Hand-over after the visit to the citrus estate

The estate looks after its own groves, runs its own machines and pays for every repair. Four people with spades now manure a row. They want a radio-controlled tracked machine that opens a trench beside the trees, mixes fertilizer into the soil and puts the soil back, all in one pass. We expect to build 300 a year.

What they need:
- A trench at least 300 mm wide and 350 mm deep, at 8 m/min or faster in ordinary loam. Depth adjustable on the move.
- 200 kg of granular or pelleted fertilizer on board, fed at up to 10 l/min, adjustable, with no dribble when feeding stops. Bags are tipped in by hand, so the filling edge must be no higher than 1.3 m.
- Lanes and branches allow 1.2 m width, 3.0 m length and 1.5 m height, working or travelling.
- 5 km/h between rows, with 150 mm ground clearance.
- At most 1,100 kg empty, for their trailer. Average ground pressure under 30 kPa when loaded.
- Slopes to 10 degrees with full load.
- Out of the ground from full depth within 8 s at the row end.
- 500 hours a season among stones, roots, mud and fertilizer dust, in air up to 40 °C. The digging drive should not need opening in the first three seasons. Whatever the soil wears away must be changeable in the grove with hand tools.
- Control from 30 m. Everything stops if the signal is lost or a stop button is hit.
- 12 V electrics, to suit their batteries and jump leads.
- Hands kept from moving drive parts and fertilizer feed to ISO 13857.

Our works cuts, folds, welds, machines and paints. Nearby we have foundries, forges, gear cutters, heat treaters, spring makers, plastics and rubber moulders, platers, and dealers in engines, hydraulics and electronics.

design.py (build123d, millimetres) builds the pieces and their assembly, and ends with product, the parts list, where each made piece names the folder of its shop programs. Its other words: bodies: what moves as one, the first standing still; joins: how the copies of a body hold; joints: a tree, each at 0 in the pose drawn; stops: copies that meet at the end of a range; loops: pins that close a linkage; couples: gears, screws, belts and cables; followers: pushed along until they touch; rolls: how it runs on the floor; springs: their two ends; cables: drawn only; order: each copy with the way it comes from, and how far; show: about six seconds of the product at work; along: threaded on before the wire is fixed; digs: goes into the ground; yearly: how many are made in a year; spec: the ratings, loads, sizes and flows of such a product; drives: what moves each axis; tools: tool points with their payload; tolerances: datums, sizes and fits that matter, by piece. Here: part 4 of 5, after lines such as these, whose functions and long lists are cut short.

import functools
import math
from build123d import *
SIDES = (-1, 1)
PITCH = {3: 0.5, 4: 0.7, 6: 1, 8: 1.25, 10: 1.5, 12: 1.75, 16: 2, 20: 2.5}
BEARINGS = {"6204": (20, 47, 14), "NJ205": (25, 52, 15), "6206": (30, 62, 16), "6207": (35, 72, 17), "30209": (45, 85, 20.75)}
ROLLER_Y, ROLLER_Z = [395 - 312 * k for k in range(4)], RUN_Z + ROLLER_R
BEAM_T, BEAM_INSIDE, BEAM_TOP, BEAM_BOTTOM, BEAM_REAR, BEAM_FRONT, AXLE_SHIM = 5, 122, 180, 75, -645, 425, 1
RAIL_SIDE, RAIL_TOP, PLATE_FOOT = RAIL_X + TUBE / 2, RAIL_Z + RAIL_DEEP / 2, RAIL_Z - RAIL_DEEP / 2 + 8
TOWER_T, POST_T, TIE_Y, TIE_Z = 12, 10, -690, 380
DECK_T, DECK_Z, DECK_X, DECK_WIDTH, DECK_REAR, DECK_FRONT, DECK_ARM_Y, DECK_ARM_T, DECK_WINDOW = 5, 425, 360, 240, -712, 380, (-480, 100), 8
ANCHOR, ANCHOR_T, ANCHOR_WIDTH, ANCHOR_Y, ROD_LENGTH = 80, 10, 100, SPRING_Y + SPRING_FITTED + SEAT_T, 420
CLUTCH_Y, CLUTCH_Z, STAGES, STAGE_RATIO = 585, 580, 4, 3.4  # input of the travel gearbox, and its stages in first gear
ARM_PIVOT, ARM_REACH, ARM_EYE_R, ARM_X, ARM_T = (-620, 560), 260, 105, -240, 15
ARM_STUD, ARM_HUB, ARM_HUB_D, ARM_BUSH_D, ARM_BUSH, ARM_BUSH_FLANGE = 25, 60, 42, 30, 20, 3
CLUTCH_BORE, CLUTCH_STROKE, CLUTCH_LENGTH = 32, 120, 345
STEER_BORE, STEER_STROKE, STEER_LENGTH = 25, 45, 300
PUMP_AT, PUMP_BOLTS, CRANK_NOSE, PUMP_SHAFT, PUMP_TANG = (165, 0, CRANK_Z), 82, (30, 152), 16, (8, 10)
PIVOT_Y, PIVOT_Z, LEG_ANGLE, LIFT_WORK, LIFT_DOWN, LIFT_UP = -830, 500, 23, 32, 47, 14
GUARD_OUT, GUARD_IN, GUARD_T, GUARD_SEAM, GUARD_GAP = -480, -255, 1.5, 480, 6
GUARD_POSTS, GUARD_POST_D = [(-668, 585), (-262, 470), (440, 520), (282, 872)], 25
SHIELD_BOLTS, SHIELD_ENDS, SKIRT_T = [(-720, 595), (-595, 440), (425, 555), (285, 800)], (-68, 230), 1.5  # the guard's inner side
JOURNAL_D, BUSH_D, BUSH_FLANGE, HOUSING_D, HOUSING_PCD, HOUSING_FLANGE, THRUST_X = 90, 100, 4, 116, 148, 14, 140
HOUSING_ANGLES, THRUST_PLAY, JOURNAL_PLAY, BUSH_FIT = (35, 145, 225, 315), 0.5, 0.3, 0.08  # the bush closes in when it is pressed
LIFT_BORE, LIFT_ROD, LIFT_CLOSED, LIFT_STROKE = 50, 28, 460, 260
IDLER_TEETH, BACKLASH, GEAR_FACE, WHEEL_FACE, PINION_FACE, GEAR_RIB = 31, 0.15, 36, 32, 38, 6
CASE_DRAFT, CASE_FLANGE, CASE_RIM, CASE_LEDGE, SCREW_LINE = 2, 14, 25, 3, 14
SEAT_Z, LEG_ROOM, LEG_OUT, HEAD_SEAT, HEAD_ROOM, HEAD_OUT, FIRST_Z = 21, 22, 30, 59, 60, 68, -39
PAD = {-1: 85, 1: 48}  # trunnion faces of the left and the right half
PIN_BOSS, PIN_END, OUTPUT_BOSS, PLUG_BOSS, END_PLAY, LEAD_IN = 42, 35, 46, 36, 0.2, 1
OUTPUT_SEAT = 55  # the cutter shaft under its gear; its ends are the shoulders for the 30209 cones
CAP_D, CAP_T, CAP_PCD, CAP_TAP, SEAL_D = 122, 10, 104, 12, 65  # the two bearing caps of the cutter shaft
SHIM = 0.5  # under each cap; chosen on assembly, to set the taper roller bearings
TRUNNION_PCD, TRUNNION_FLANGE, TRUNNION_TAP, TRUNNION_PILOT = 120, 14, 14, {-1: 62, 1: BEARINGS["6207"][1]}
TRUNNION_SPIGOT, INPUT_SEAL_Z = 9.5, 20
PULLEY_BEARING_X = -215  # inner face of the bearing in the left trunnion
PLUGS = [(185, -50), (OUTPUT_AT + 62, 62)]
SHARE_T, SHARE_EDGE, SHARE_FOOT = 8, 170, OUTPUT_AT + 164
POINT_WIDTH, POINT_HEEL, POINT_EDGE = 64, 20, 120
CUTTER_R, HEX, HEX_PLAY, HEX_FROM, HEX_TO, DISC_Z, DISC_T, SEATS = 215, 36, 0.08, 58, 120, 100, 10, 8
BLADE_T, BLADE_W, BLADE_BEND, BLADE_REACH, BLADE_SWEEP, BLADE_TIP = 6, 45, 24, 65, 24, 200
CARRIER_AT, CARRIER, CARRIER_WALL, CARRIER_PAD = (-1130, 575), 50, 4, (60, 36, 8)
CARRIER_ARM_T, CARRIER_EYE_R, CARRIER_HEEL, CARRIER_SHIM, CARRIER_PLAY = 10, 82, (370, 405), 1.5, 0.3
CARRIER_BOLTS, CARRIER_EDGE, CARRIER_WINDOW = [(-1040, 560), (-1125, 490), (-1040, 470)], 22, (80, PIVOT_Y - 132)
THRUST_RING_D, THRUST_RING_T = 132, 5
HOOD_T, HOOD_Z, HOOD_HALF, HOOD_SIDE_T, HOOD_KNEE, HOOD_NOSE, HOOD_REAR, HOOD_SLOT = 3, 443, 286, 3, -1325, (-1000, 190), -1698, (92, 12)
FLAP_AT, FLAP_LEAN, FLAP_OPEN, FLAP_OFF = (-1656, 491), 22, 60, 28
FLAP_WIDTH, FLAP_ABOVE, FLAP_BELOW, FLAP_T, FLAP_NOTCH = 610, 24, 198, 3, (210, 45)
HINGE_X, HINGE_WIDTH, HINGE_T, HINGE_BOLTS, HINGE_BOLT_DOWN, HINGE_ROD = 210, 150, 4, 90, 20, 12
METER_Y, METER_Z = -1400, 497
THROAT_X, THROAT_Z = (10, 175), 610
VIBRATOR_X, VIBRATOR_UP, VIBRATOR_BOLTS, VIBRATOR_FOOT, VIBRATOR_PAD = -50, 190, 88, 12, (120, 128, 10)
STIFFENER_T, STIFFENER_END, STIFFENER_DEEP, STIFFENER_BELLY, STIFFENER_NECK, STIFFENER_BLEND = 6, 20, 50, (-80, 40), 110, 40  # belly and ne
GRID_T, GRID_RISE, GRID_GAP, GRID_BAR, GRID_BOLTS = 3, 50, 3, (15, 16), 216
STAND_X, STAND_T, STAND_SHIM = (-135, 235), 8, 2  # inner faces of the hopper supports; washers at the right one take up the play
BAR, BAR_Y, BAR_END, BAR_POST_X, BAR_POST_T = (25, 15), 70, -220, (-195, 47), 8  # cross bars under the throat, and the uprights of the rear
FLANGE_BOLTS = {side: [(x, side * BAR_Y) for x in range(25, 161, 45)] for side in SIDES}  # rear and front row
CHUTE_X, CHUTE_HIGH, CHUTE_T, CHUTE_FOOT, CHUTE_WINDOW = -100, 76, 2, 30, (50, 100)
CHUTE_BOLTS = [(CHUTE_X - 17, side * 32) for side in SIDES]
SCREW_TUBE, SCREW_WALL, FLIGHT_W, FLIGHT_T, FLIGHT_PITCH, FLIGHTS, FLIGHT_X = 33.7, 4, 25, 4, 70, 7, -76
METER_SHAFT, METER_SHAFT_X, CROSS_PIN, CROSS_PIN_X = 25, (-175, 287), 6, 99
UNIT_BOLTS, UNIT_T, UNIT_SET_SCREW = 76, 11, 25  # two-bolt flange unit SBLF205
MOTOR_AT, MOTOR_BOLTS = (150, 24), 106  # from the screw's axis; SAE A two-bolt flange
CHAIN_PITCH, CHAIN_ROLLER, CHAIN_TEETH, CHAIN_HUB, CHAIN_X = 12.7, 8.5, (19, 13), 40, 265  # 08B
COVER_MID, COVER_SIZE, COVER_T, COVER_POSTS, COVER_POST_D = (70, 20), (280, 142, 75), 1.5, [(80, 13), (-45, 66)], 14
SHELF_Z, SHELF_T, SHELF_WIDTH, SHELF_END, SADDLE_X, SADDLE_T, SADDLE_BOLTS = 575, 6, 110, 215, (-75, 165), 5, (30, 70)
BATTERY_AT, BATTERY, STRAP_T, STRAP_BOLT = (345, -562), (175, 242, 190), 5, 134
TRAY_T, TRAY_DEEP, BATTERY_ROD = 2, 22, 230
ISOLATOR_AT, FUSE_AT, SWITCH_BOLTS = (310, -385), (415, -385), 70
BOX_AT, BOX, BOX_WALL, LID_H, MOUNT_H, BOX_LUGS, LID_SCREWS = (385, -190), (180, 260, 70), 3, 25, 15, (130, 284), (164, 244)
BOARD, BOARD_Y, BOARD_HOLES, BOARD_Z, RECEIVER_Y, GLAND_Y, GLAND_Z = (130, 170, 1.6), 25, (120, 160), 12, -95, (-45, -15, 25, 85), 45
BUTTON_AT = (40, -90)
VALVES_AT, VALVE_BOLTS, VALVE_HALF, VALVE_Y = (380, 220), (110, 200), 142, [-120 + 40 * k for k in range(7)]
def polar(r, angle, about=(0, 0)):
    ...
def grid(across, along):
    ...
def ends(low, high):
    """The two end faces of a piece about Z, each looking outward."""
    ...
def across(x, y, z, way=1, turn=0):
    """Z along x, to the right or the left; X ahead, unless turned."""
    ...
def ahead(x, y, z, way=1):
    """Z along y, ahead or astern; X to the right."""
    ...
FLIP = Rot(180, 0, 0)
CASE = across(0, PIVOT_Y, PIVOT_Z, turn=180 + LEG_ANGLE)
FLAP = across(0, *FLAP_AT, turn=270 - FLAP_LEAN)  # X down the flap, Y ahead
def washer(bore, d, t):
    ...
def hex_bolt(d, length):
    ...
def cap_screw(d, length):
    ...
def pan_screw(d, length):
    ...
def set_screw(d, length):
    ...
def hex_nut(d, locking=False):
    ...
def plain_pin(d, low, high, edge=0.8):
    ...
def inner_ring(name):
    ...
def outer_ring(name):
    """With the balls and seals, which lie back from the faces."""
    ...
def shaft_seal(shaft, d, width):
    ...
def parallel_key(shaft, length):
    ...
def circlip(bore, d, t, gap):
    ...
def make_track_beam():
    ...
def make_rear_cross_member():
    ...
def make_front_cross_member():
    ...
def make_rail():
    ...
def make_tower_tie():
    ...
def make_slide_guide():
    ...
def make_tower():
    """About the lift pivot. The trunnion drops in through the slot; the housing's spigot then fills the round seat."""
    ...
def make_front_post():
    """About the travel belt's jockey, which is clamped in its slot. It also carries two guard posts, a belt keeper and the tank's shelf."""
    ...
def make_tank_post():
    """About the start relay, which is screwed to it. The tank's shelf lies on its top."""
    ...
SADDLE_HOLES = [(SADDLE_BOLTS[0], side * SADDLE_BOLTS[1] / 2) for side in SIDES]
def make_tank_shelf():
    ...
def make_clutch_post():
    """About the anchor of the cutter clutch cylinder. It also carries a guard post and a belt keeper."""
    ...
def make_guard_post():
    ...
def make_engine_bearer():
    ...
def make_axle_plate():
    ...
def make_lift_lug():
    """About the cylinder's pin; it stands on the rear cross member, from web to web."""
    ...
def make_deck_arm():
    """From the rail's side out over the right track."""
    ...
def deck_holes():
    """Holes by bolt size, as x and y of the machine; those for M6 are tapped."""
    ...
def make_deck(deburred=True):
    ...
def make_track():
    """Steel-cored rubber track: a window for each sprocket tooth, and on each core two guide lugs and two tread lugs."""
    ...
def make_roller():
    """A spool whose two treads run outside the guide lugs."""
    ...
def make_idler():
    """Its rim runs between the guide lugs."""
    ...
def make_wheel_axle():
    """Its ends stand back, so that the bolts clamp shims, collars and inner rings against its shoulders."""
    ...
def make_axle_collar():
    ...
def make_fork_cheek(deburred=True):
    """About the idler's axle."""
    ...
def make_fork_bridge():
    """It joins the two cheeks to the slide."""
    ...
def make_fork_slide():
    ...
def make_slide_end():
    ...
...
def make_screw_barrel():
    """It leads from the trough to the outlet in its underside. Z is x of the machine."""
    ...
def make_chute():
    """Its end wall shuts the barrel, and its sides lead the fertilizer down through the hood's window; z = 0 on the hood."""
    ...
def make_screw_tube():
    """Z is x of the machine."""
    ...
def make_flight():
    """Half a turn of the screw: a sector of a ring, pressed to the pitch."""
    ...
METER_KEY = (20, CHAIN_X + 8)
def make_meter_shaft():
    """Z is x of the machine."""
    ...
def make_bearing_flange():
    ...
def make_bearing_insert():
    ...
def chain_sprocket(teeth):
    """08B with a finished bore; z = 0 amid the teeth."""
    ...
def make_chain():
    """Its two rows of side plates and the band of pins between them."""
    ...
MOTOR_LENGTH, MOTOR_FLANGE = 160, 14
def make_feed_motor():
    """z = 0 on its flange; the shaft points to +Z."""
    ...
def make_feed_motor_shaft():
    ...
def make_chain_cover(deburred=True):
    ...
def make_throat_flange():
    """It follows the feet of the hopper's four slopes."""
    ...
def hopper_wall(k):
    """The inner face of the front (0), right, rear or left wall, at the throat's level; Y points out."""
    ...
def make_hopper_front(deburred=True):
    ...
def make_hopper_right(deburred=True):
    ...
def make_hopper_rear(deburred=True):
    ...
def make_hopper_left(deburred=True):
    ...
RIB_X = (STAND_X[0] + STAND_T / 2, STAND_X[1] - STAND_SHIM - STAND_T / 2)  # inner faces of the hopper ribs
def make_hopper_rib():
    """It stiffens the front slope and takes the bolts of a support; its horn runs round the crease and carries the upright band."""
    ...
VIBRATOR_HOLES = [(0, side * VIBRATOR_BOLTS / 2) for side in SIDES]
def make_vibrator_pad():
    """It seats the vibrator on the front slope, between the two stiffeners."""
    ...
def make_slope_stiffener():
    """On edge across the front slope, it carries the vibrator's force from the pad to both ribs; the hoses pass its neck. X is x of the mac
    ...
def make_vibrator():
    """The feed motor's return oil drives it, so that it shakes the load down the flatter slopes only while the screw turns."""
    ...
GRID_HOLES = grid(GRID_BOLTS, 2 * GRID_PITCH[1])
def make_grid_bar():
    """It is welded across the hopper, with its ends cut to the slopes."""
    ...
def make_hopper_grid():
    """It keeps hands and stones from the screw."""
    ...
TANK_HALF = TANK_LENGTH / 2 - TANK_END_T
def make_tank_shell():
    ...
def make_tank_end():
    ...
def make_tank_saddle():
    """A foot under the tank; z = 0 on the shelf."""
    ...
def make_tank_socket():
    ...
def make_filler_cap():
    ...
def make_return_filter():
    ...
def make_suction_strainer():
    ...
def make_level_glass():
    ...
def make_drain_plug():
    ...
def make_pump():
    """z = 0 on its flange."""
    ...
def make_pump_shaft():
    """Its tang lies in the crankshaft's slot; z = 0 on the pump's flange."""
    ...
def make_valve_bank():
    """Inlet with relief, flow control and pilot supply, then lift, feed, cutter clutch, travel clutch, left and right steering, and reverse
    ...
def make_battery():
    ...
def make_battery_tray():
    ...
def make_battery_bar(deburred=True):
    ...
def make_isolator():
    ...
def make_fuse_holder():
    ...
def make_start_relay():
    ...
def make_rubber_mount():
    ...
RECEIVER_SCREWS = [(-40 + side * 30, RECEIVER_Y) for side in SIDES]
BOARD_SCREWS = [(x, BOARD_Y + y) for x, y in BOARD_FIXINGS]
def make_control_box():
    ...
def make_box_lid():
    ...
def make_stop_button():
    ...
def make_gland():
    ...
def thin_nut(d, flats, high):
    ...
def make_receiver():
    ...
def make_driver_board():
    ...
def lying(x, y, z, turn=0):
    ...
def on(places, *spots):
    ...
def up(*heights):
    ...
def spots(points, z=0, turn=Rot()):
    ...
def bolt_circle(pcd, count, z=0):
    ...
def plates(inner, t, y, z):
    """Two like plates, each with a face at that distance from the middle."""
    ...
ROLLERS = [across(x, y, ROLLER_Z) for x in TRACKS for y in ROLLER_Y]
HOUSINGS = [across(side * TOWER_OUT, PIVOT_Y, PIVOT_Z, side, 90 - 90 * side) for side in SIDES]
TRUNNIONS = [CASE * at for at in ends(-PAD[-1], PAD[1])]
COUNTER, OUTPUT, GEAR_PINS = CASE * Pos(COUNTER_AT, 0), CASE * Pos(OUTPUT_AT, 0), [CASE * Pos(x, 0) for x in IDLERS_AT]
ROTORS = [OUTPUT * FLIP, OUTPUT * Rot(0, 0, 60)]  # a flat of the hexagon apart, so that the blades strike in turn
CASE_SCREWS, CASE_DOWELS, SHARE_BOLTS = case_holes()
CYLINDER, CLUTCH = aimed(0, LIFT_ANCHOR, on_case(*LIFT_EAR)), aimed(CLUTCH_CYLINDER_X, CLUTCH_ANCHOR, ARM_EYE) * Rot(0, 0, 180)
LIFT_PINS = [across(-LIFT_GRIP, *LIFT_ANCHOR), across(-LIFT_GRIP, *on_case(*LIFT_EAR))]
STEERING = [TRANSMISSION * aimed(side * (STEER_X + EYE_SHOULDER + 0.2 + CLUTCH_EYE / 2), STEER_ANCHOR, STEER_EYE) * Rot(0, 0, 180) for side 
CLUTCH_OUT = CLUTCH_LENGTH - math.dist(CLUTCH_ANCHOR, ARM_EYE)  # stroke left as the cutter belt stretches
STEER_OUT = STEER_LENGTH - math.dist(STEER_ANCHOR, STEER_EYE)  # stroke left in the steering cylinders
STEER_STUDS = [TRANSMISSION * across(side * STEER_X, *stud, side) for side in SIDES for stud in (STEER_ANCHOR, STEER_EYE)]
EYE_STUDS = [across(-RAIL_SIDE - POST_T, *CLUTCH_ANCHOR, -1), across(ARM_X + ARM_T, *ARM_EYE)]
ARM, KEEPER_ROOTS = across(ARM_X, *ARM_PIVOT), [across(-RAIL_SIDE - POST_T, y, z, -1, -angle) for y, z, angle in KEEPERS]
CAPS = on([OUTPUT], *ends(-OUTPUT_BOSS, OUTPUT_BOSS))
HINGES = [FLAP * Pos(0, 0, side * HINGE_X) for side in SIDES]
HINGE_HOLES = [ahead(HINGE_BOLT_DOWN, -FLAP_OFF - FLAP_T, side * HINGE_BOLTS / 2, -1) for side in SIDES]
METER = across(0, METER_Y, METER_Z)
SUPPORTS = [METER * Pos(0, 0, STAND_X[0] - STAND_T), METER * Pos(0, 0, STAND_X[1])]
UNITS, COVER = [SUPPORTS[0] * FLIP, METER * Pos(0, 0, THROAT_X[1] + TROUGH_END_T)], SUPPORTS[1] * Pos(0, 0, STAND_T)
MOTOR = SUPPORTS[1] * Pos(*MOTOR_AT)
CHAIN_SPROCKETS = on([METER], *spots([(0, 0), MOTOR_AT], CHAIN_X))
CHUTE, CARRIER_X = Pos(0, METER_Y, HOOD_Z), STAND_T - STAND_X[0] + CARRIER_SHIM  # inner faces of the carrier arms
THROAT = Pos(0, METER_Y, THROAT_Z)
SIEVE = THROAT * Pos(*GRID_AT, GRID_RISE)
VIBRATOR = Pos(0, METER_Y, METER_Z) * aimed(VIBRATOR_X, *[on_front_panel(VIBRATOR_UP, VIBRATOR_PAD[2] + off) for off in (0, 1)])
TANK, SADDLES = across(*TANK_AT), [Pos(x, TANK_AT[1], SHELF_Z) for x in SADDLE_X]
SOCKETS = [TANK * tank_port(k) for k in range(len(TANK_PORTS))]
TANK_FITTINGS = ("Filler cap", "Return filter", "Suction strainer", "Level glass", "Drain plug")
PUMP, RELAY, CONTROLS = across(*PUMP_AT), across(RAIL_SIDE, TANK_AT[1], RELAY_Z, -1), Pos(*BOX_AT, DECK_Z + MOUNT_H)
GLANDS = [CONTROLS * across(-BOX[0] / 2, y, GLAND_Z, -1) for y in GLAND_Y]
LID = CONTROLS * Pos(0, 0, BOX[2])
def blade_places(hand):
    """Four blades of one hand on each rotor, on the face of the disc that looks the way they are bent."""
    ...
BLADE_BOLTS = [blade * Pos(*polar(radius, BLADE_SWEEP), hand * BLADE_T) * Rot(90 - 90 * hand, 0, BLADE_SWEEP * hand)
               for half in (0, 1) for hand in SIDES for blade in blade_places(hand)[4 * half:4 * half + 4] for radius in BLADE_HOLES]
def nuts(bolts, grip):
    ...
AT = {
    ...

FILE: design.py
    "End washer": [across(-TOWER_OUT - ARM_STUD_END, *ARM_PIVOT, -1)],
    "Clutch arm": [ARM], "Arm hub": [ARM],
    "Arm bush": on([ARM], *ends(ARM_BUSH, ARM_HUB - ARM_BUSH)),
    "Brake block": [across(ARM_X, *BRAKE_AT, -1)],
    "Brake washer": [across(ARM_X - BRAKE_RIB - BRAKE_ROOT, *BRAKE_AT, -1)],
    "Belt keeper": KEEPER_ROOTS,
    "Keeper nut": on(KEEPER_ROOTS, *ends(-POST_T, 0)),
    "Clutch cylinder": [CLUTCH], "Clutch cylinder rod": [CLUTCH * Pos(0, 0, -CLUTCH_OUT)],
    "Steering cylinder": STEERING, "Steering cylinder rod": on(STEERING, *up(-STEER_OUT)),
    "Eye clip": on(EYE_STUDS + STEER_STUDS, *up(EYE_CLIP)),
    "Belt guard face": [across(GUARD_OUT, PIVOT_Y, PIVOT_Z)],

    "Belt guard top": [across(GUARD_OUT + GUARD_T, PIVOT_Y, PIVOT_Z)],
    "Belt guard bottom": [across(GUARD_OUT + GUARD_T, PIVOT_Y, PIVOT_Z)],
    "Guard bolt": [across(GUARD_OUT, y, z, -1) for y, z in GUARD_POSTS],
    "Shield back": [across(-RAIL_SIDE, PIVOT_Y, PIVOT_Z)],
    "Shield rim": [across(GUARD_IN + GUARD_GAP, PIVOT_Y, PIVOT_Z)],
    "Shield bolt": [across(GUARD_T - RAIL_SIDE, y, z) for y, z in SHIELD_BOLTS],
    # lift
    "Pivot housing": HOUSINGS,
    "Pivot bush": HOUSINGS,
    "Grease nipple": on(HOUSINGS, GREASE_PORT),
    "Housing bolt": on(HOUSINGS, *spots([polar(HOUSING_PCD / 2, angle) for angle in HOUSING_ANGLES], HOUSING_FLANGE)),
    "Lift cylinder": [CYLINDER],
    "Lift cylinder rod": [CYLINDER * Pos(0, 0, LIFT_LENGTH)],
    "Lift pin": LIFT_PINS,
    "Pin washer": on(LIFT_PINS, *up(LIFT_PIN_END)),
    "Pin bolt": on(LIFT_PINS, *up(LIFT_PIN_END + 2.5)),
    # gear case
    "Left gear case": [CASE], "Right gear case": [CASE],
    "Case screw": on([CASE], *spots(CASE_SCREWS, -CASE_FLANGE, FLIP)),
    "Case dowel": on([CASE], *spots(CASE_DOWELS, -12)),
    "Breather plug": on([CASE], *spots(PLUGS[:1], PLUG_BOSS)),
    "Oil plug": on([CASE], *spots(PLUGS[1:], PLUG_BOSS)),
    "Ridge share": [CASE * Pos(0, 0, CASE_FLANGE)],
    "Share point": [CASE * Pos(SHARE_FOOT + SHARE_T, 0, -POINT_WIDTH / 2) * Rot(0, -90, 0)],
    "Share bolt": on([CASE], *spots(SHARE_BOLTS, -CASE_FLANGE, FLIP)),
    "Share nut": on([CASE], *spots(SHARE_BOLTS, CASE_FLANGE + SHARE_T)),
    "Left trunnion": TRUNNIONS[:1], "Right trunnion": TRUNNIONS[1:],
    "Trunnion screw": on(TRUNNIONS, *bolt_circle(TRUNNION_PCD, 6, TRUNNION_FLANGE)),
    "Trunnion cap": on(TRUNNIONS[1:], *up(TOWER_OUT + HOUSING_FLANGE - 4 - PAD[1])),
    "Input shaft": [CASE],
    "Input pinion": [CASE * Pos(0, 0, FIRST_Z)],
    "Input spacer": [CASE * Pos(0, 0, FIRST_Z + GEAR_FACE / 2)],
    "Pulley spacer": [CASE * Pos(0, 0, CUTTER_PULLEY_X)],
    "Input bearing": on([CASE], *ends(PULLEY_BEARING_X, SEAT_Z)),
    "Bearing circlip": [CASE * Pos(0, 0, PULLEY_BEARING_X - BEARINGS["6207"][2]) * FLIP],
    "Input seal": on(TRUNNIONS[:1], *up(INPUT_SEAL_Z)),
    "Gear key": [CASE * Pos(0, 0, INPUT_KEYS[0][1])] + on([COUNTER], *[lying(0, 0, z, angle) for angle in TWO_KEYS for _, z in COUNTER_KEYS]),
    "Pulley key": [CASE * Pos(0, 0, INPUT_KEYS[1][1])],
    "Counter shaft": [COUNTER],
    "Counter wheel": [COUNTER * Pos(0, 0, FIRST_Z)],
    "Counter pinion": [COUNTER],
    "Counter bearing": on([COUNTER], *ends(-HEAD_SEAT, SEAT_Z)),
    "Idler gear": GEAR_PINS,
    "Gear pin": GEAR_PINS,
    "Gear collar": on(GEAR_PINS, *up(-GEAR_FACE / 2 - GEAR_RIB, -GEAR_RIB / 2, GEAR_FACE / 2)),
    "Gear bearing": on(GEAR_PINS, *ends(-GEAR_RIB / 2, GEAR_RIB / 2)),
    "Cutter shaft": [OUTPUT], "Output gear": [OUTPUT], "Output key": on([OUTPUT], *[Rot(0, 0, angle) for angle in TWO_KEYS]),
    "Bearing shim": on([OUTPUT], *ends(-CUP_END, CUP_END)),
    "Cutter bearing": on([OUTPUT], *ends(-SEAT_Z, SEAT_Z)),
    "Bearing cap": CAPS, "Cutter seal": CAPS,
    "Cap screw": on(CAPS, *bolt_circle(CAP_PCD, 6, CAP_T)),
    # rotors
    "Rotor hub": on(ROTORS, *up(HEX_FROM)),
    "Rotor disc": on(ROTORS, *up(DISC_Z)),
    "Wrap cup": on(ROTORS, *up(CUP_FROM)),
    "Rotor washer": on(ROTORS, *up(HUB_END)),
    "Rotor bolt": on(ROTORS, *up(HUB_END + 5)),
    "Left blade": blade_places(-1), "Right blade": blade_places(1),
    "Blade bolt": BLADE_BOLTS,
    "Blade nut": nuts(BLADE_BOLTS, BLADE_T + DISC_T),
    # carrier, hood and flap
    "Hood top": [Pos(0, HOOD_KNEE, HOOD_Z)],
    "Hood side": plates(HOOD_HALF, HOOD_SIDE_T, *FLAP_AT),
    "Hinge lug": plates(2 * HINGE_X - HOOD_HALF - HOOD_SIDE_T, HOOD_SIDE_T, *FLAP_AT),
    "Carrier beam": [across(sum(STAND_X) / 2, *CARRIER_AT)],
    "Carrier pad": [Pos(0, CARRIER_AT[0], CARRIER_AT[1] - CARRIER / 2 - CARRIER_PAD[2])],
    "Carrier lug": [across(-STAND_X[0], *CARRIER_AT)],
    "Carrier arm": plates(CARRIER_X, CARRIER_ARM_T, PIVOT_Y, PIVOT_Z),
    "Thrust ring": plates(CARRIER_X + CARRIER_ARM_T + CARRIER_PLAY, THRUST_RING_T, PIVOT_Y, PIVOT_Z),
    "Carrier shim": plates(CARRIER_X - CARRIER_SHIM, CARRIER_SHIM, PIVOT_Y, PIVOT_Z),
    "Carrier bolt": [across(side * (CARRIER_X + CARRIER_ARM_T), *bolt, side) for side in SIDES for bolt in CARRIER_BOLTS],
    "Soil flap": [FLAP],
    "Hinge bracket": HINGES,
    "Flap bolt": on(HINGES, *HINGE_HOLES),
    "Flap nut": nuts(on(HINGES, *HINGE_HOLES), FLAP_T + HINGE_T),
    "Hinge rod": HINGES,
    "Hinge clip": on(HINGES, *ends(-HINGE_CLIP, HINGE_CLIP)),
    # meter and hopper
    "Left hopper support": SUPPORTS[:1], "Right hopper support": SUPPORTS[1:],
    "Cover post": on(SUPPORTS[1:], *spots(COVER_POSTS)),
    **{f"{row} cross bar": [METER * Pos(side * BAR_Y, BAR_FOOT + BAR[1] / 2)] for row, side in zip(("Rear", "Front"), SIDES)},
    "Bar post": [Pos(x, METER_Y - BAR_Y, HOOD_Z) for x in BAR_POST_X],
    "Chute": [CHUTE],
    "Chute bolt": on([CHUTE], *spots(CHUTE_BOLTS, CHUTE_T)),
    "Chute nut": on([CHUTE], *spots(CHUTE_BOLTS, -HOOD_T, FLIP)),
    "Trough": [Pos(0, METER_Y, METER_Z)],
    "Trough end": on([METER], *up(THROAT_X[1])),
    "Trough mouth": on([METER], *up(MOUTH_X)),
    "Screw barrel": [METER],
    "Screw tube": [METER],
    "Screw flight": on([METER], *[lying(0, 0, FLIGHT_X + k * FLIGHT_PITCH / 2, 180 * k) for k in range(FLIGHTS)]),
    "Meter shaft": on([METER], *up(METER_SHAFT_X[0])),
    "Cross pin": [METER * ahead(0, 0, CROSS_PIN_X)],
    "Meter bearing flange": UNITS, "Meter bearing insert": UNITS,
    "Meter bearing washer": on(UNITS, *spots(UNIT_HOLES, UNIT_T)),
    "Meter bearing screw": on(UNITS, *spots(UNIT_HOLES, UNIT_T + 1.6)),
    "Set screw": on(UNITS, ahead(0, METER_SHAFT / 2 + 8, UNIT_SET_SCREW)) + on(CHAIN_SPROCKETS, ahead(0, METER_SHAFT / 2 + 8, 14)),
    "Feed motor": [MOTOR], "Feed motor shaft": [MOTOR],
    "Motor bolt": on([MOTOR], *spots([(0, side * MOTOR_BOLTS / 2) for side in SIDES], STAND_T)),
    "Motor nut": on([MOTOR], *spots([(0, side * MOTOR_BOLTS / 2) for side in SIDES], -MOTOR_FLANGE, FLIP)),
    "Screw sprocket": CHAIN_SPROCKETS[:1], "Motor sprocket": CHAIN_SPROCKETS[1:],
    "Sprocket key": on(CHAIN_SPROCKETS, *up(METER_KEY[1] - CHAIN_X)),
    "Feed chain": CHAIN_SPROCKETS[:1],
    "Chain cover": [COVER * Pos(*COVER_MID)],
    "Cover screw": on([COVER], *spots(COVER_POSTS, COVER_SIZE[2])),
    "Throat flange": [Pos(0, METER_Y, METER_Z + TROUGH_TOP)],
    **{f"Hopper {wall}": [THROAT * hopper_wall(k)] for k, wall in enumerate(("front", "right", "rear", "left"))},
    "Hopper rib": on([METER], *up(STAND_X[0], RIB_X[1])),
    "Rib washer": on(SUPPORTS[1:], *spots(HORN_BOLTS, -STAND_SHIM)),
    "Vibrator pad": on([VIBRATOR], *up(-VIBRATOR_PAD[2])),
    "Slope stiffener": on([VIBRATOR], *spots([(-VIBRATOR_X, y) for y in (VIBRATOR_PAD[1] / 2 + STIFFENER_T, -VIBRATOR_PAD[1] / 2)], -VIBRATOR_PAD[2], Rot(90, 0, 0))),
    "Hopper vibrator": [VIBRATOR],
    "Vibrator bolt": on([VIBRATOR], *spots(VIBRATOR_HOLES, VIBRATOR_FOOT)),
    "Grid bar": [SIEVE * Pos(side * GRID_BOLTS / 2, 0, -GRID_BAR[1]) for side in SIDES],
    "Hopper grid": [SIEVE],
    "Grid screw": on([SIEVE], *spots(GRID_HOLES, GRID_T)),
    "Throat bolt": on([Pos(0, METER_Y, METER_Z)], *spots(FLANGE_BOLTS[-1], BAR_FOOT, FLIP)),
    "Throat screw": on([Pos(0, METER_Y, METER_Z)], *spots(FLANGE_BOLTS[1], BAR_FOOT, FLIP)),
    "Throat nut": on([THROAT], *spots(FLANGE_BOLTS[-1])),
    "Support bolt": on(SUPPORTS[:1], *spots(HORN_BOLTS, 0, FLIP)) + on(SUPPORTS[1:], *spots(HORN_BOLTS, STAND_T)),
    # hydraulics and electrics
    "Oil tank shell": [TANK],
    "Oil tank end": on([TANK], *ends(-TANK_HALF, TANK_HALF)),
    "Tank saddle": SADDLES,
    "Tank socket": SOCKETS,
    **{name: [socket * Pos(0, 0, 26)] for name, socket in zip(TANK_FITTINGS, SOCKETS)},
    "Tank bolt": on(SADDLES, *spots(SADDLE_HOLES, -SHELF_T, FLIP)),
    "Gear pump": [PUMP], "Pump shaft": [PUMP],
    "Pump screw": on([PUMP], *spots([(0, side * PUMP_BOLTS / 2) for side in SIDES], 12)),
    "Valve bank": [Pos(*VALVES_AT, DECK_Z)],
    "Valve screw": spots(deck_holes()[8][2:], DECK_Z + 8),
    "Deck nut": spots(deck_holes()[8], DECK_Z - DECK_T, FLIP),
    "Battery tray": [Pos(*BATTERY_AT, DECK_Z + TRAY_DEEP) * FLIP],
    "Battery": [Pos(*BATTERY_AT, DECK_Z + TRAY_T)],
    "Battery bar": [lying(*BATTERY_AT, DECK_Z + TRAY_T + BATTERY[2], 90)],
    "Battery rod": spots(deck_holes()[8][:2], DECK_Z - DECK_T - 13 + BATTERY_ROD),
    "Battery rod nut": spots(deck_holes()[8][:2], DECK_Z),
    "Battery nut": spots(deck_holes()[8][:2], DECK_Z + TRAY_T + BATTERY[2] + STRAP_T),
    "Isolator switch": [Pos(*ISOLATOR_AT, DECK_Z)],
    "Fuse holder": [Pos(*FUSE_AT, DECK_Z)],
    "Start relay": [RELAY],
    "Relay screw": on([RELAY], *spots([(side * SWITCH_BOLTS / 2, 0) for side in SIDES], 5)),
    "Rubber mount": spots(deck_holes()[6][:4], DECK_Z),
    "Mounting screw": spots(deck_holes()[6][:4], DECK_Z + MOUNT_H + 4) + spots(deck_holes()[6][4:], DECK_Z + 5),
    "Control box": [CONTROLS],
    "Control box lid": [LID],
    "Lid screw": on([LID], *spots(grid(*LID_SCREWS), LID_H)),
    "Emergency stop button": [LID * Pos(*BUTTON_AT, LID_H)],
    "Button nut": [LID * Pos(*BUTTON_AT, LID_H - BOX_WALL) * FLIP],
    "Cable gland": GLANDS,
    "Gland nut": nuts(GLANDS, BOX_WALL),
    "Driver board": [CONTROLS * Pos(0, BOARD_Y, BOARD_Z)],
    "Radio receiver": [CONTROLS * Pos(-40, RECEIVER_Y, BOARD_Z)],
    "Board screw": on([CONTROLS], *spots(BOARD_SCREWS, BOARD_Z + BOARD[2]), *spots(RECEIVER_SCREWS, BOARD_Z + 2)),
}
AT["End bolt"] = on(AT["Jockey washer"], *up(4)) + on(AT["End washer"], *up(2.5))
AT["Brake bolt"] = on(AT["Brake washer"], *up(2))
AT["Support nut"] = nuts(AT["Support bolt"][:2], 1.5 * STAND_T) + nuts(AT["Support bolt"][2:], 1.5 * STAND_T + STAND_SHIM)
AT["Carrier nut"] = nuts(AT["Carrier bolt"], CARRIER_ARM_T + CARRIER_SHIM + STAND_T)
AT["Tank nut"] = nuts(AT["Tank bolt"], SHELF_T + SADDLE_T)
AT.update({f"{name} {ring}": AT[name] for name in ("Wheel bearing", "Input bearing", "Counter bearing", "Gear bearing", "Cutter bearing") for ring in ("inner", "outer")})


def copies(name, piece):
    return [place * piece for place in AT[name]]


if __name__ == "__main__":
    assembly = Compound(children=[
        *copies("Track beam", make_track_beam()),  # Track beam
        *copies("Slide guide", make_slide_guide()),  # Slide guide
        *copies("Rear cross member", make_rear_cross_member()),  # Rear cross member
        *copies("Front cross member", make_front_cross_member()),  # Front cross member
        *copies("Rail", make_rail()),  # Rail
        *copies("Tower", make_tower()),  # Tower
        *copies("Tower tie", make_tower_tie()),  # Tower tie
        *copies("Front post", make_front_post()),  # Front post
        *copies("Tank post", make_tank_post()),  # Tank post
        *copies("Tank shelf", make_tank_shelf()),  # Tank shelf
        *copies("Clutch post", make_clutch_post()),  # Clutch post
        *copies("Guard post", make_guard_post()),  # Guard post
        *copies("Engine bearer", make_engine_bearer()),  # Engine bearer
        *copies("Axle plate", make_axle_plate()),  # Axle plate
        *copies("Lift lug", make_lift_lug()),  # Lift lug
        *copies("Deck arm", make_deck_arm()),  # Deck arm
        *copies("Deck", make_deck()),  # Deck
        *copies("Arm stud", make_arm_stud()),  # Arm stud
        *copies("Eye stud", make_eye_stud()),  # Eye stud
        *copies("Flywheel skirt", make_flywheel_skirt()),  # Flywheel skirt
        *copies("Rubber track", make_track()),  # Rubber track
        *copies("Track roller", make_roller()),  # Track roller
        *copies("Idler", make_idler()),  # Idler
        *copies("Wheel axle", make_wheel_axle()),  # Wheel axle
        *copies("Axle collar", make_axle_collar()),  # Axle collar
        *copies("Axle shim", washer(10.5, 30, AXLE_SHIM)),  # Axle shim
        *copies("Wheel bearing inner", inner_ring("6204")),  # Wheel bearing inner
        *copies("Wheel bearing outer", outer_ring("6204")),  # Wheel bearing outer
        *copies("Axle bolt", hex_bolt(10, 25)),  # Axle bolt
        *copies("Fork cheek", make_fork_cheek()),  # Fork cheek
        *copies("Fork bridge", make_fork_bridge()),  # Fork bridge
        *copies("Fork slide", make_fork_slide()),  # Fork slide
        *copies("Slide end", make_slide_end()),  # Slide end
        *copies("Tension rod", plain_pin(16, -ROD_LENGTH, 0)),  # Tension rod
        *copies("Rod nut", hex_nut(16)),  # Rod nut
        *copies("Stop nut", hex_nut(16, locking=True)),  # Stop nut
        *copies("Spring seat", make_spring_seat()),  # Spring seat
        *copies("Recoil stop", make_recoil_stop()),  # Recoil stop
        *copies("Recoil spring", make_recoil_spring()),  # Recoil spring
        *copies("Spring anchor", make_spring_anchor()),  # Spring anchor
        *copies("Sprocket hub", make_sprocket_hub()),  # Sprocket hub
        *copies("Track sprocket", make_sprocket()),  # Track sprocket
        *copies("Sprocket bolt", hex_bolt(12, 35)),  # Sprocket bolt
        *copies("Hub washer", washer(21, 50, 6)),  # Hub washer
        *copies("Hub nut", hex_nut(20, locking=True)),  # Hub nut
        *copies("Diesel engine", make_engine()),  # Diesel engine
        *copies("Crankshaft", make_crankshaft()),  # Crankshaft
        *copies("Fuel tank", make_fuel_tank()),  # Fuel tank
        *copies("Radiator", make_radiator()),  # Radiator
        *copies("Air cleaner", make_air_cleaner()),  # Air cleaner
        *copies("Silencer", make_silencer()),  # Silencer
        *copies("Starter", make_starter()),  # Starter
        *copies("Engine bolt", hex_bolt(16, 35)),  # Engine bolt
        *copies("Travel gearbox", make_travel_gearbox()),  # Travel gearbox
        *copies("Gearbox shaft", make_gearbox_shaft()),  # Gearbox shaft
        *copies("Steering lever", make_steering_lever()),  # Steering lever
        *copies("Reverse selector", make_reverse_selector()),  # Reverse selector
        *copies("Half shaft", make_half_shaft()),  # Half shaft
        *copies("Travel clutch", make_travel_clutch()),  # Travel clutch
        *copies("Gearbox bolt", hex_bolt(12, 30)),  # Gearbox bolt
        *copies("Engine pulley", make_engine_pulley()),  # Engine pulley
        *copies("Pulley bolt", hex_bolt(12, 35)),  # Pulley bolt
        *copies("Cutter pulley", make_cutter_pulley()),  # Cutter pulley
        *copies("Pulley washer", washer(13.5, 44, 4)),  # Pulley washer
        *copies("Pulley end bolt", hex_bolt(12, 30)),  # Pulley end bolt
        *copies("Cutter belt", make_cutter_belt()),  # Cutter belt
        *copies("Travel belt", make_travel_belt()),  # Travel belt
        *copies("Cutter jockey", make_cutter_jockey()),  # Cutter jockey
        *copies("Travel jockey", make_travel_jockey()),  # Travel jockey
        *copies("Jockey spacer", make_jockey_spacer()),  # Jockey spacer
        *copies("Clutch axle", make_clutch_axle()),  # Clutch axle
        *copies("Travel jockey axle", make_travel_jockey_axle()),  # Travel jockey axle
        *copies("Jockey bolt", hex_bolt(10, 30)),  # Jockey bolt
        *copies("Slot washer", washer(10.5, 30, 2.5)),  # Slot washer
        *copies("Jockey washer", washer(10.5, 28, 4)),  # Jockey washer
        *copies("End washer", washer(10.5, 30, 2.5)),  # End washer
        *copies("End bolt", hex_bolt(10, 25)),  # End bolt
        *copies("Clutch arm", make_clutch_arm()),  # Clutch arm
        *copies("Arm hub", make_arm_hub()),  # Arm hub
        *copies("Arm bush", make_arm_bush()),  # Arm bush
        *copies("Brake block", make_brake_block()),  # Brake block
        *copies("Brake washer", washer(10.5, 20, 2)),  # Brake washer
        *copies("Brake bolt", hex_bolt(10, 50)),  # Brake bolt
        *copies("Belt keeper", make_belt_keeper()),  # Belt keeper
        *copies("Keeper nut", hex_nut(12)),  # Keeper nut
        *copies("Clutch cylinder", make_clutch_cylinder()),  # Clutch cylinder
        *copies("Clutch cylinder rod", make_clutch_rod()),  # Clutch cylinder rod
        *copies("Steering cylinder", make_steering_cylinder()),  # Steering cylinder
        *copies("Steering cylinder rod", make_steering_rod()),  # Steering cylinder rod
        *copies("Eye clip", circlip(9, 18.5, 1.1, 7.6)),  # Eye clip
        *copies("Belt guard face", make_guard_face()),  # Belt guard face
        *copies("Belt guard top", make_guard_top()),  # Belt guard top
        *copies("Belt guard bottom", make_guard_bottom()),  # Belt guard bottom
        *copies("Guard bolt", hex_bolt(8, 16)),  # Guard bolt
        *copies("Shield back", make_shield_back()),  # Shield back
        *copies("Shield rim", make_shield_rim()),  # Shield rim
        *copies("Shield bolt", hex_bolt(8, 12)),  # Shield bolt
        *copies("Pivot housing", make_pivot_housing()),  # Pivot housing
        *copies("Pivot bush", make_pivot_bush()),  # Pivot bush
        *copies("Grease nipple", make_grease_nipple()),  # Grease nipple
        *copies("Housing bolt", hex_bolt(12, 30)),  # Housing bolt
        *copies("Lift cylinder", make_lift_cylinder()),  # Lift cylinder
        *copies("Lift cylinder rod", make_lift_rod()),  # Lift cylinder rod
        *copies("Lift pin", make_lift_pin()),  # Lift pin
        *copies("Pin washer", washer(10.5, 30, 2.5)),  # Pin washer
        *copies("Pin bolt", hex_bolt(10, 20)),  # Pin bolt
        *copies("Left gear case", make_left_case()),  # Left gear case
        *copies("Right gear case", make_right_case()),  # Right gear case
        *copies("Case screw", cap_screw(10, 25)),  # Case screw
        *copies("Case dowel", plain_pin(10, 0, 24, 1)),  # Case dowel
        *copies("Oil plug", make_oil_plug()),  # Oil plug
        *copies("Breather plug", make_breather_plug()),  # Breather plug
        *copies("Ridge share", make_share()),  # Ridge share
        *copies("Share point", make_share_point()),  # Share point
        *copies("Share bolt", cap_screw(10, 50)),  # Share bolt
        *copies("Share nut", hex_nut(10, locking=True)),  # Share nut
        *copies("Left trunnion", make_left_trunnion()),  # Left trunnion
        *copies("Right trunnion", make_right_trunnion()),  # Right trunnion
        *copies("Trunnion screw", cap_screw(10, 25)),  # Trunnion screw
        *copies("Trunnion cap", plain_pin(62, 0, 8)),  # Trunnion cap
        *copies("Input shaft", make_input_shaft()),  # Input shaft
        *copies("Input pinion", make_input_pinion()),  # Input pinion
        *copies("Input spacer", make_input_spacer()),  # Input spacer
        *copies("Pulley spacer", make_pulley_spacer()),  # Pulley spacer
        *copies("Input bearing inner", inner_ring("6207")),  # Input bearing inner
        *copies("Input bearing outer", outer_ring("6207")),  # Input bearing outer
        *copies("Bearing circlip", circlip(65, 75, 2.5, 12)),  # Bearing circlip
        *copies("Input seal", shaft_seal(40, 62, 8)),  # Input seal
        *copies("Gear key", parallel_key(35, INPUT_KEYS[0][0])),  # Gear key
        *copies("Pulley key", parallel_key(35, INPUT_KEYS[1][0])),  # Pulley key
        *copies("Counter shaft", make_counter_shaft()),  # Counter shaft
        *copies("Counter wheel", make_counter_wheel()),  # Counter wheel
        *copies("Counter pinion", make_counter_pinion()),  # Counter pinion
        *copies("Counter bearing inner", inner_ring("6206")),  # Counter bearing inner
        *copies("Counter bearing outer", outer_ring("6206")),  # Counter bearing outer
        *copies("Idler gear", make_idler_gear()),  # Idler gear
        *copies("Gear pin", make_gear_pin()),  # Gear pin
        *copies("Gear collar", make_gear_collar()),  # Gear collar
        *copies("Gear bearing inner", inner_ring("NJ205")),  # Gear bearing inner
        *copies("Gear bearing outer", outer_ring("NJ205")),  # Gear bearing outer
        *copies("Cutter shaft", make_cutter_shaft()),  # Cutter shaft
        *copies("Output gear", make_output_gear()),  # Output gear
        *copies("Output key", parallel_key(OUTPUT_SEAT, OUTPUT_KEYS[0][0])),  # Output key
        *copies("Bearing shim", washer(75, 84.8, SHIM)),  # Bearing shim
        *copies("Cutter bearing inner", inner_ring("30209")),  # Cutter bearing inner
        *copies("Cutter bearing outer", outer_ring("30209")),  # Cutter bearing outer
        *copies("Bearing cap", make_bearing_cap()),  # Bearing cap
        *copies("Cap screw", cap_screw(8, 20)),  # Cap screw
        *copies("Cutter seal", shaft_seal(45, SEAL_D, CAP_T)),  # Cutter seal
        *copies("Rotor hub", make_rotor_hub()),  # Rotor hub
        *copies("Rotor disc", make_rotor_disc()),  # Rotor disc
        *copies("Wrap cup", make_wrap_cup()),  # Wrap cup
        *copies("Rotor washer", washer(17.5, 56, 5)),  # Rotor washer
        *copies("Rotor bolt", hex_bolt(16, 40)),  # Rotor bolt
        *copies("Left blade", make_left_blade()),  # Left blade
        *copies("Right blade", make_right_blade()),  # Right blade
        *copies("Blade bolt", hex_bolt(12, 35)),  # Blade bolt
        *copies("Blade nut", hex_nut(12, locking=True)),  # Blade nut
        *copies("Hood top", make_hood_top()),  # Hood top
        *copies("Hood side", make_hood_side()),  # Hood side
        *copies("Hinge lug", make_hinge_lug()),  # Hinge lug
        *copies("Carrier beam", make_carrier_beam()),  # Carrier beam
        *copies("Carrier pad", make_carrier_pad()),  # Carrier pad
        *copies("Carrier lug", make_carrier_lug()),  # Carrier lug
        *copies("Carrier arm", make_carrier_arm()),  # Carrier arm
        *copies("Thrust ring", make_thrust_ring()),  # Thrust ring
        *copies("Carrier shim", make_carrier_shim()),  # Carrier shim
        *copies("Carrier bolt", hex_bolt(12, 40)),  # Carrier bolt
        *copies("Carrier nut", hex_nut(12, locking=True)),  # Carrier nut
        *copies("Soil flap", make_flap()),  # Soil flap
        *copies("Hinge bracket", make_hinge_bracket()),  # Hinge bracket
        *copies("Flap bolt", hex_bolt(10, 20)),  # Flap bolt
        *copies("Flap nut", hex_nut(10, locking=True)),  # Flap nut
        *copies("Hinge rod", make_hinge_rod()),  # Hinge rod
        *copies("Hinge clip", circlip(9, 18.5, 1.1, 7.6)),  # Hinge clip
        *copies("Left hopper support", make_left_hopper_support()),  # Left hopper support
        *copies("Right hopper support", make_right_hopper_support()),  # Right hopper support
        *copies("Cover post", make_cover_post()),  # Cover post
        *copies("Rear cross bar", make_rear_bar()),  # Rear cross bar

        *copies("Front cross bar", make_front_bar()),  # Front cross bar
        *copies("Bar post", make_bar_post()),  # Bar post
        *copies("Chute", make_chute()),  # Chute
        *copies("Chute bolt", hex_bolt(8, 16)),  # Chute bolt
        *copies("Chute nut", hex_nut(8, locking=True)),  # Chute nut
        *copies("Trough", make_trough()),  # Trough
        *copies("Trough end", make_trough_end()),  # Trough end
        *copies("Trough mouth", make_trough_mouth()),  # Trough mouth
        *copies("Screw barrel", make_screw_barrel()),  # Screw barrel
        *copies("Screw tube", make_screw_tube()),  # Screw tube
        *copies("Screw flight", make_flight()),  # Screw flight
        *copies("Meter shaft", make_meter_shaft()),  # Meter shaft
        *copies("Cross pin", plain_pin(CROSS_PIN, -16, 16)),  # Cross pin
        *copies("Meter bearing flange", make_bearing_flange()),  # Meter bearing flange
        *copies("Meter bearing insert", make_bearing_insert()),  # Meter bearing insert
        *copies("Meter bearing washer", washer(8.4, 16, 1.6)),  # Meter bearing washer
        *copies("Meter bearing screw", cap_screw(8, 20)),  # Meter bearing screw
        *copies("Set screw", set_screw(6, 8)),  # Set screw
        *copies("Feed motor", make_feed_motor()),  # Feed motor
        *copies("Feed motor shaft", make_feed_motor_shaft()),  # Feed motor shaft
        *copies("Motor bolt", hex_bolt(12, 40)),  # Motor bolt
        *copies("Motor nut", hex_nut(12, locking=True)),  # Motor nut
        *copies("Screw sprocket", chain_sprocket(CHAIN_TEETH[0])),  # Screw sprocket
        *copies("Motor sprocket", chain_sprocket(CHAIN_TEETH[1])),  # Motor sprocket
        *copies("Sprocket key", parallel_key(METER_SHAFT, METER_KEY[0])),  # Sprocket key
        *copies("Feed chain", make_chain()),  # Feed chain
        *copies("Chain cover", make_chain_cover()),  # Chain cover
        *copies("Cover screw", cap_screw(6, 10)),  # Cover screw
        *copies("Throat flange", make_throat_flange()),  # Throat flange
        *copies("Hopper front", make_hopper_front()),  # Hopper front
        *copies("Hopper rear", make_hopper_rear()),  # Hopper rear
        *copies("Hopper left", make_hopper_left()),  # Hopper left
        *copies("Hopper right", make_hopper_right()),  # Hopper right
        *copies("Hopper rib", make_hopper_rib()),  # Hopper rib
        *copies("Rib washer", washer(10.5, 20, STAND_SHIM)),  # Rib washer
        *copies("Vibrator pad", make_vibrator_pad()),  # Vibrator pad
        *copies("Slope stiffener", make_slope_stiffener()),  # Slope stiffener
        *copies("Hopper vibrator", make_vibrator()),  # Hopper vibrator
        *copies("Vibrator bolt", hex_bolt(8, 20)),  # Vibrator bolt
        *copies("Grid bar", make_grid_bar()),  # Grid bar
        *copies("Hopper grid", make_hopper_grid()),  # Hopper grid
        *copies("Grid screw", hex_bolt(8, 12)),  # Grid screw
        *copies("Throat bolt", hex_bolt(8, 40)),  # Throat bolt
        *copies("Throat screw", hex_bolt(8, 25)),  # Throat screw
        *copies("Throat nut", hex_nut(8, locking=True)),  # Throat nut
        *copies("Support bolt", hex_bolt(10, 30)),  # Support bolt
        *copies("Support nut", hex_nut(10, locking=True)),  # Support nut
        *copies("Oil tank shell", make_tank_shell()),  # Oil tank shell
        *copies("Oil tank end", make_tank_end()),  # Oil tank end
        *copies("Tank saddle", make_tank_saddle()),  # Tank saddle
        *copies("Tank socket", make_tank_socket()),  # Tank socket
        *copies("Filler cap", make_filler_cap()),  # Filler cap
        *copies("Return filter", make_return_filter()),  # Return filter
        *copies("Suction strainer", make_suction_strainer()),  # Suction strainer
        *copies("Level glass", make_level_glass()),  # Level glass
        *copies("Drain plug", make_drain_plug()),  # Drain plug
        *copies("Tank bolt", hex_bolt(10, 25)),  # Tank bolt
        *copies("Tank nut", hex_nut(10, locking=True)),  # Tank nut
        *copies("Gear pump", make_pump()),  # Gear pump
        *copies("Pump shaft", make_pump_shaft()),  # Pump shaft
        *copies("Pump screw", cap_screw(10, 30)),  # Pump screw
        *copies("Valve bank", make_valve_bank()),  # Valve bank
        *copies("Valve screw", cap_screw(8, 25)),  # Valve screw
        *copies("Deck nut", hex_nut(8, locking=True)),  # Deck nut
        *copies("Battery tray", make_battery_tray()),  # Battery tray
        *copies("Battery", make_battery()),  # Battery
        *copies("Battery bar", make_battery_bar()),  # Battery bar
        *copies("Battery rod", plain_pin(8, -BATTERY_ROD, 0)),  # Battery rod
        *copies("Battery rod nut", hex_nut(8)),  # Battery rod nut
        *copies("Battery nut", hex_nut(8, locking=True)),  # Battery nut
        *copies("Isolator switch", make_isolator()),  # Isolator switch
        *copies("Fuse holder", make_fuse_holder()),  # Fuse holder
        *copies("Start relay", make_start_relay()),  # Start relay
        *copies("Relay screw", cap_screw(6, 16)),  # Relay screw
        *copies("Rubber mount", make_rubber_mount()),  # Rubber mount
        *copies("Mounting screw", cap_screw(6, 10)),  # Mounting screw
        *copies("Control box", make_control_box()),  # Control box
        *copies("Control box lid", make_box_lid()),  # Control box lid
        *copies("Lid screw", pan_screw(4, 35)),  # Lid screw
        *copies("Emergency stop button", make_stop_button()),  # Emergency stop button
        *copies("Button nut", thin_nut(22, 28, 6)),  # Button nut
        *copies("Cable gland", make_gland()),  # Cable gland
        *copies("Gland nut", thin_nut(16, 22, 5)),  # Gland nut
        *copies("Driver board", make_driver_board()),  # Driver board
        *copies("Radio receiver", make_receiver()),  # Radio receiver
        *copies("Board screw", pan_screw(3, 8)),  # Board screw
    ])


# ---------------------------------------------------------------- the product

S235, S355, S690, DC01, C45, CRMO = "mild steel S235", "structural steel S355", "structural steel S690", "steel DC01", "steel C45", "alloy steel 42CrMo4"
GEAR_STEEL, WEAR, V2A, IRON, BRONZE = "case-hardening steel 16MnCr5", "wear steel 450 HB", "stainless steel 304", "cast iron", "phosphor bronze"
RED, WHITE, OCHRE, BLACK, GREY, STEEL, ZINC = "#e2331a paint", "#e9efe4 paint", "#b9a23c paint", "#17191a paint", "#343b3a paint", "steel", "zinc steel"
DIESEL = ("single-cylinder diesel engine 22 kW at 2200 rpm, water-cooled, with pump drive on the crankshaft, 12 V starter motor, alternator, "
          "fuel stop and throttle solenoids 14 W, and oil pressure and coolant switches")
GEARBOX = "crawler travel gearbox 6 + 2 speeds, 134:1 to 14:1, with plate clutch, hydraulic reverse cylinder, steering clutches, brakes and spring-on parking brake"
LIFT_RAM = f"double-acting hydraulic cylinder {LIFT_BORE}/{LIFT_ROD} x {LIFT_STROKE}, 16 MPa, with load-holding valve"
CLUTCH_RAM, STEER_RAM = [f"hydraulic cylinder {bore}/16 x {stroke}, worked at 2 MPa, spring return" for bore, stroke in ((CLUTCH_BORE, CLUTCH_STROKE), (STEER_BORE, STEER_STROKE))]
GEAR_PUMP = "hydraulic gear pump 2.5 cm3, 16 MPa, with tang shaft"
VALVE_BANK = ("hydraulic solenoid valve bank, seven sections, eight 12 V 14 W coils, with relief valve 16 MPa, feed flow control with relief 10 MPa, "
              "pilot supply 2 MPa, and a check valve before the cutter clutch's seat valve")
FEED_MOTOR = "hydraulic orbital motor 63 cm3, 58 N m at 7 MPa"
RIGHT, LEFT, AHEAD, ASTERN, ABOVE, BELOW = (1, 0, 0), (-1, 0, 0), (0, 1, 0), (0, -1, 0), (0, 0, 1), (0, 0, -1)
OUTWARD, HANDS = (LEFT, RIGHT), ("left", "right")


def made(folder, material, finish):
    return {"folder": folder, "material": material, "finish": finish}


def bought(name, finish=None, grams=None, **more):
    return {key: value for key, value in {"bought": name, "finish": finish, "grams": grams, **more}.items() if value}


def point(place, x=0, y=0, z=0):
    return [round(v, 3) for v in (place * Pos(x, y, z)).position]


def way(place, x=0, y=0, z=1):
    return [round(v, 5) for v in (place * Pos(x, y, z)).position - place.position]


def inside(d, mouth, depth, pitch=None):
    return {"male": False, "d": d, "pitch": pitch or PITCH[d], "from": point(mouth), "to": point(mouth, z=-depth)}


def outside(d, start, end, pitch=None):
    return {"male": True, "d": d, "pitch": pitch or PITCH[d], "from": [0, 0, start], "to": [0, 0, end]}


def every(*names):
    return [f"{name}-{k + 1}" for name in names for k in range(len(AT[name]))]


def share(k, parts, *names):
    """The copies that go to number k of so many like assemblies."""
    return [copy for name in names for copy in every(name)[k * len(AT[name]) // parts:(k + 1) * len(AT[name]) // parts]]


def pair(name, k):
    return every(name)[2 * k:2 * k + 2]


def place_of(copy):
    name, _, number = copy.rpartition("-")
    return AT[name][int(number) - 1]


def put(direction, travel, *names):
    return {"put": list(names), "from": list(direction), "travel": travel}


def group(name, first, *steps):
    return {"group": name, "steps": [{"put": [first]}, *steps]}


def fit(names, travel=40):
    """Steps that bring each copy in along its own Z, those from one side together."""
    sides = {}
    for copy in names:
        sides.setdefault(tuple(v + 0.0 for v in way(place_of(copy))), []).append(copy)
    return [put(direction, travel, *together) for direction, together in sides.items()]


def reach_in(names, travel, *onward):
    """Like fit, for copies that first come in from the side."""
    return [{"put": step["put"], "path": [[travel * v for v in step["from"]], *map(list, onward)]} for step in fit(names)]


def bearing(name, k, travel=40):
    return put(way(AT[name][k]), travel, f"{name} inner-{k + 1}", f"{name} outer-{k + 1}")


def joined(how, firsts, seconds):
    """Each first copy with a second one: in step, or the shorter list spread over the longer."""
    count = max(len(firsts), len(seconds))
    return [[firsts[k * len(firsts) // count], seconds[k * len(seconds) // count], how] for k in range(count)]


def welds(first, *others):
    return [join for other in others for join in joined("weld", every(first), every(other))]


def hinge(name, parent, place, axis=RIGHT, **more):
    return {"name": name, "type": "hinge", "on": parent, "moves": name, "at": point(place), "axis": list(axis), **more}


WHEEL_NAMES = [f"{hand} roller {k + 1}" for hand in HANDS for k in range(len(ROLLER_Y))] + [f"{hand} idler" for hand in HANDS] + ["cutter jockey", "travel jockey"]
WHEEL_COPIES = every("Track roller", "Idler", "Cutter jockey", "Travel jockey")
WHEEL_AXLES = every("Wheel axle", "Clutch axle", "Travel jockey axle")
WHEEL_CARRIERS = ["frame"] * len(ROLLERS) + [f"{hand} fork" for hand in HANDS] + ["cutter clutch", "frame"]
LAY_SHAFTS = [f"gearbox shaft {k}" for k in range(1, STAGES)]
# The small cylinders: place, greatest length, stroke, and stroke left
RAMS = {"cutter clutch": (CLUTCH, CLUTCH_LENGTH, CLUTCH_STROKE, CLUTCH_OUT), **{f"{hand} steering": (place, STEER_LENGTH, STEER_STROKE, STEER_OUT) for hand, place in zip(HANDS, STEERING)}}
ROTOR_PARTS = ("Rotor hub", "Rotor disc", "Wrap cup", "Rotor washer", "Rotor bolt", "Left blade", "Right blade", "Blade bolt", "Blade nut")

BODIES = {
    "frame": ["Rail-1"],
    **{name: [WHEEL_COPIES[k], *pair("Wheel bearing outer", k)] for k, name in enumerate(WHEEL_NAMES)},
    **{f"{hand} track": share(k, 2, "Half shaft", "Sprocket hub", "Track sprocket", "Sprocket bolt", "Hub washer", "Hub nut") for k, hand in enumerate(HANDS)},
    **{f"{hand} fork": [*share(k, 2, "Fork cheek", "Fork bridge", "Fork slide", "Slide end", "Tension rod", "Rod nut", "Stop nut", "Recoil stop"), pair("Spring seat", k)[0], WHEEL_AXLES[len(ROLLERS) + k],
                        *[copy for name in ("Axle collar", "Axle shim", "Axle bolt", "Wheel bearing inner") for copy in pair(name, len(ROLLERS) + k)]] for k, hand in enumerate(HANDS)},
    "crankshaft": every("Crankshaft", "Engine pulley", "Pulley bolt", "Pump shaft"),
    "travel clutch": every("Travel clutch"),
    "cutter clutch": every("Clutch arm", "Arm hub", "Arm bush", "Clutch axle", "Brake block", "Brake washer", "Brake bolt") + pair("Wheel bearing inner", 10)
    + ["Jockey spacer-1", "Jockey bolt-1", "Jockey washer-1", "End bolt-1", "Eye stud-2", "Eye clip-2"],
    **{name: [f"Gearbox shaft-{k + 1}"] for k, name in enumerate(LAY_SHAFTS)},
    **{f"{hand} steering": [f"Steering lever-{k + 1}", f"Eye clip-{2 * k + 4}"] for k, hand in enumerate(HANDS)},
    **{f"{ram} cylinder": [copy] for ram, copy in zip(RAMS, every("Clutch cylinder", "Steering cylinder"))},
    **{f"{ram} rod": [copy] for ram, copy in zip(RAMS, every("Clutch cylinder rod", "Steering cylinder rod"))},
    "reverse": every("Reverse selector"),
    "lift cylinder": every("Lift cylinder"),
    "lift rod": ["Lift cylinder rod-1", "Lift pin-2", "Pin washer-2", "Pin bolt-2"],
    "lift": every("Left gear case", "Right gear case", "Case screw", "Case dowel", "Breather plug", "Oil plug", "Ridge share", "Share point", "Share bolt", "Share nut", "Left trunnion", "Right trunnion",
                  "Trunnion screw", "Trunnion cap", "Input bearing outer", "Bearing circlip", "Input seal", "Counter bearing outer", "Gear pin", "Gear collar", "Gear bearing inner", "Cutter bearing outer",
                  "Bearing shim", "Bearing cap", "Cap screw", "Cutter seal"),
    "carrier": every("Carrier arm", "Carrier beam", "Carrier pad", "Carrier lug", "Carrier shim", "Carrier bolt", "Carrier nut", "Hood top", "Hood side", "Hinge lug", "Hinge rod", "Hinge clip",
                     "Left hopper support", "Right hopper support", "Rear cross bar", "Front cross bar", "Bar post", "Cover post", "Chute", "Chute bolt", "Chute nut", "Trough", "Trough end",
                     "Trough mouth", "Screw barrel", "Meter bearing flange", "Meter bearing washer", "Meter bearing screw", "Feed motor", "Motor bolt", "Motor nut", "Feed chain", "Chain cover",
                     "Cover screw", "Throat flange", "Hopper front", "Hopper rear", "Hopper left", "Hopper right", "Hopper rib", "Rib washer", "Vibrator pad", "Hopper vibrator", "Vibrator bolt",
                     "Slope stiffener", "Grid bar", "Hopper grid", "Grid screw", "Throat bolt", "Throat screw", "Throat nut", "Support bolt", "Support nut"),
    "input shaft": every("Input shaft", "Input pinion", "Input spacer", "Pulley spacer", "Input bearing inner", "Pulley key", "Cutter pulley", "Pulley washer", "Pulley end bolt") + ["Gear key-1"],
    "counter shaft": every("Counter shaft", "Counter wheel", "Counter pinion", "Counter bearing inner") + every("Gear key")[1:],
    **{f"idler gear {k + 1}": share(k, 3, "Idler gear", "Gear bearing outer") for k in range(3)},
    "cutter": every("Cutter shaft", "Output gear", "Output key", "Cutter bearing inner", *ROTOR_PARTS),
    "metering screw": every("Screw tube", "Screw flight", "Meter shaft", "Cross pin", "Meter bearing insert", "Screw sprocket") + every("Set screw")[:3] + ["Sprocket key-1"],
    "feed motor": every("Feed motor shaft", "Motor sprocket") + ["Set screw-4", "Sprocket key-2"],
    "flap": every("Soil flap", "Hinge bracket", "Flap bolt", "Flap nut"),
}

JOINS = [
    # MIG fillet welds
    *welds("Track beam", "Slide guide", "Rear cross member", "Front cross member", "Spring anchor"), *welds("Slide guide", "Rear cross member"),
    *welds("Flywheel skirt", "Rear cross member", "Front cross member"), *joined("weld", every("Rail"), every("Front post", "Tank post")), *welds("Tank shelf", "Front post", "Tank post"),
    *welds("Rail", "Rear cross member", "Front cross member", "Tower", "Axle plate"), *welds("Tower", "Tower tie"), *welds("Rear cross member", "Lift lug"),
    *[[rail, bearer, "weld"] for rail in every("Rail") for bearer in every("Engine bearer")], *joined("weld", ["Rail-2"], every("Deck arm")), *welds("Deck", "Deck arm", "Battery tray"),
    *joined("weld", ["Rail-1", "Tower-1", "Clutch post-1", "Clutch arm-1"], ["Clutch post-1", "Arm stud-1", "Eye stud-1", "Eye stud-2"]),
    *joined("weld", ["Tower-1", "Clutch post-1", "Front post-1", "Front post-1"], every("Guard post")),
    *joined("weld", every("Spring seat")[::2], every("Recoil stop")), *welds("Clutch arm", "Arm hub"), *welds("Shield back", "Shield rim"),
    *welds("Fork slide", "Fork bridge", "Slide end"), *welds("Fork bridge", "Fork cheek"), *welds("Belt guard face", "Belt guard top", "Belt guard bottom"), *welds("Rotor disc", "Rotor hub", "Wrap cup"),
    *welds("Ridge share", "Share point"), *welds("Hood top", "Hood side", "Hinge lug", "Bar post"), *welds("Carrier beam", "Carrier pad", "Carrier lug"), *welds("Rear cross bar", "Bar post"),
    *[join for hand in HANDS for join in welds(f"{hand.title()} hopper support", "Hood top", "Carrier beam", "Rear cross bar", "Front cross bar")], *welds("Right hopper support", "Cover post"),
    *welds("Trough", "Trough end", "Trough mouth"), *welds("Trough mouth", "Screw barrel"), *welds("Screw tube", "Screw flight"), *joined("weld", every("Screw flight")[:-1], every("Screw flight")[1:]),
    *welds("Throat flange", "Hopper front", "Hopper rear", "Hopper left", "Hopper right"), *welds("Hopper front", "Hopper left", "Hopper right", "Hopper rib", "Vibrator pad"),
    *welds("Hopper rear", "Hopper left", "Hopper right"), *welds("Oil tank shell", "Oil tank end", "Tank socket", "Tank saddle"),
    *welds("Grid bar", "Hopper rear", "Hopper front"), *welds("Slope stiffener", "Hopper front", "Vibrator pad"),
    *[join for rib in every("Hopper rib") for join in joined("weld", [rib], every("Slope stiffener"))],
    # bearings, bushes, seals and dowels
    *joined("press", WHEEL_COPIES, every("Wheel bearing outer")), *joined("press", every("Idler gear"), every("Gear bearing outer")),
    *[join for shaft in ("Input", "Counter", "Cutter") for join in joined("press", every(f"{shaft} shaft"), every(f"{shaft} bearing inner"))],
    *joined("press", every("Bearing cap"), every("Cutter seal")), *joined("press", every("Arm hub"), every("Arm bush")),
    *joined("press", every("Pivot housing"), every("Pivot bush")), *joined("press", ["Right gear case-1"], every("Case dowel")),
    ["Left trunnion-1", "Input seal-1", "press"], ["Right trunnion-1", "Trunnion cap-1", "press"],
    ["Meter shaft-1", "Cross pin-1", "press"],
]
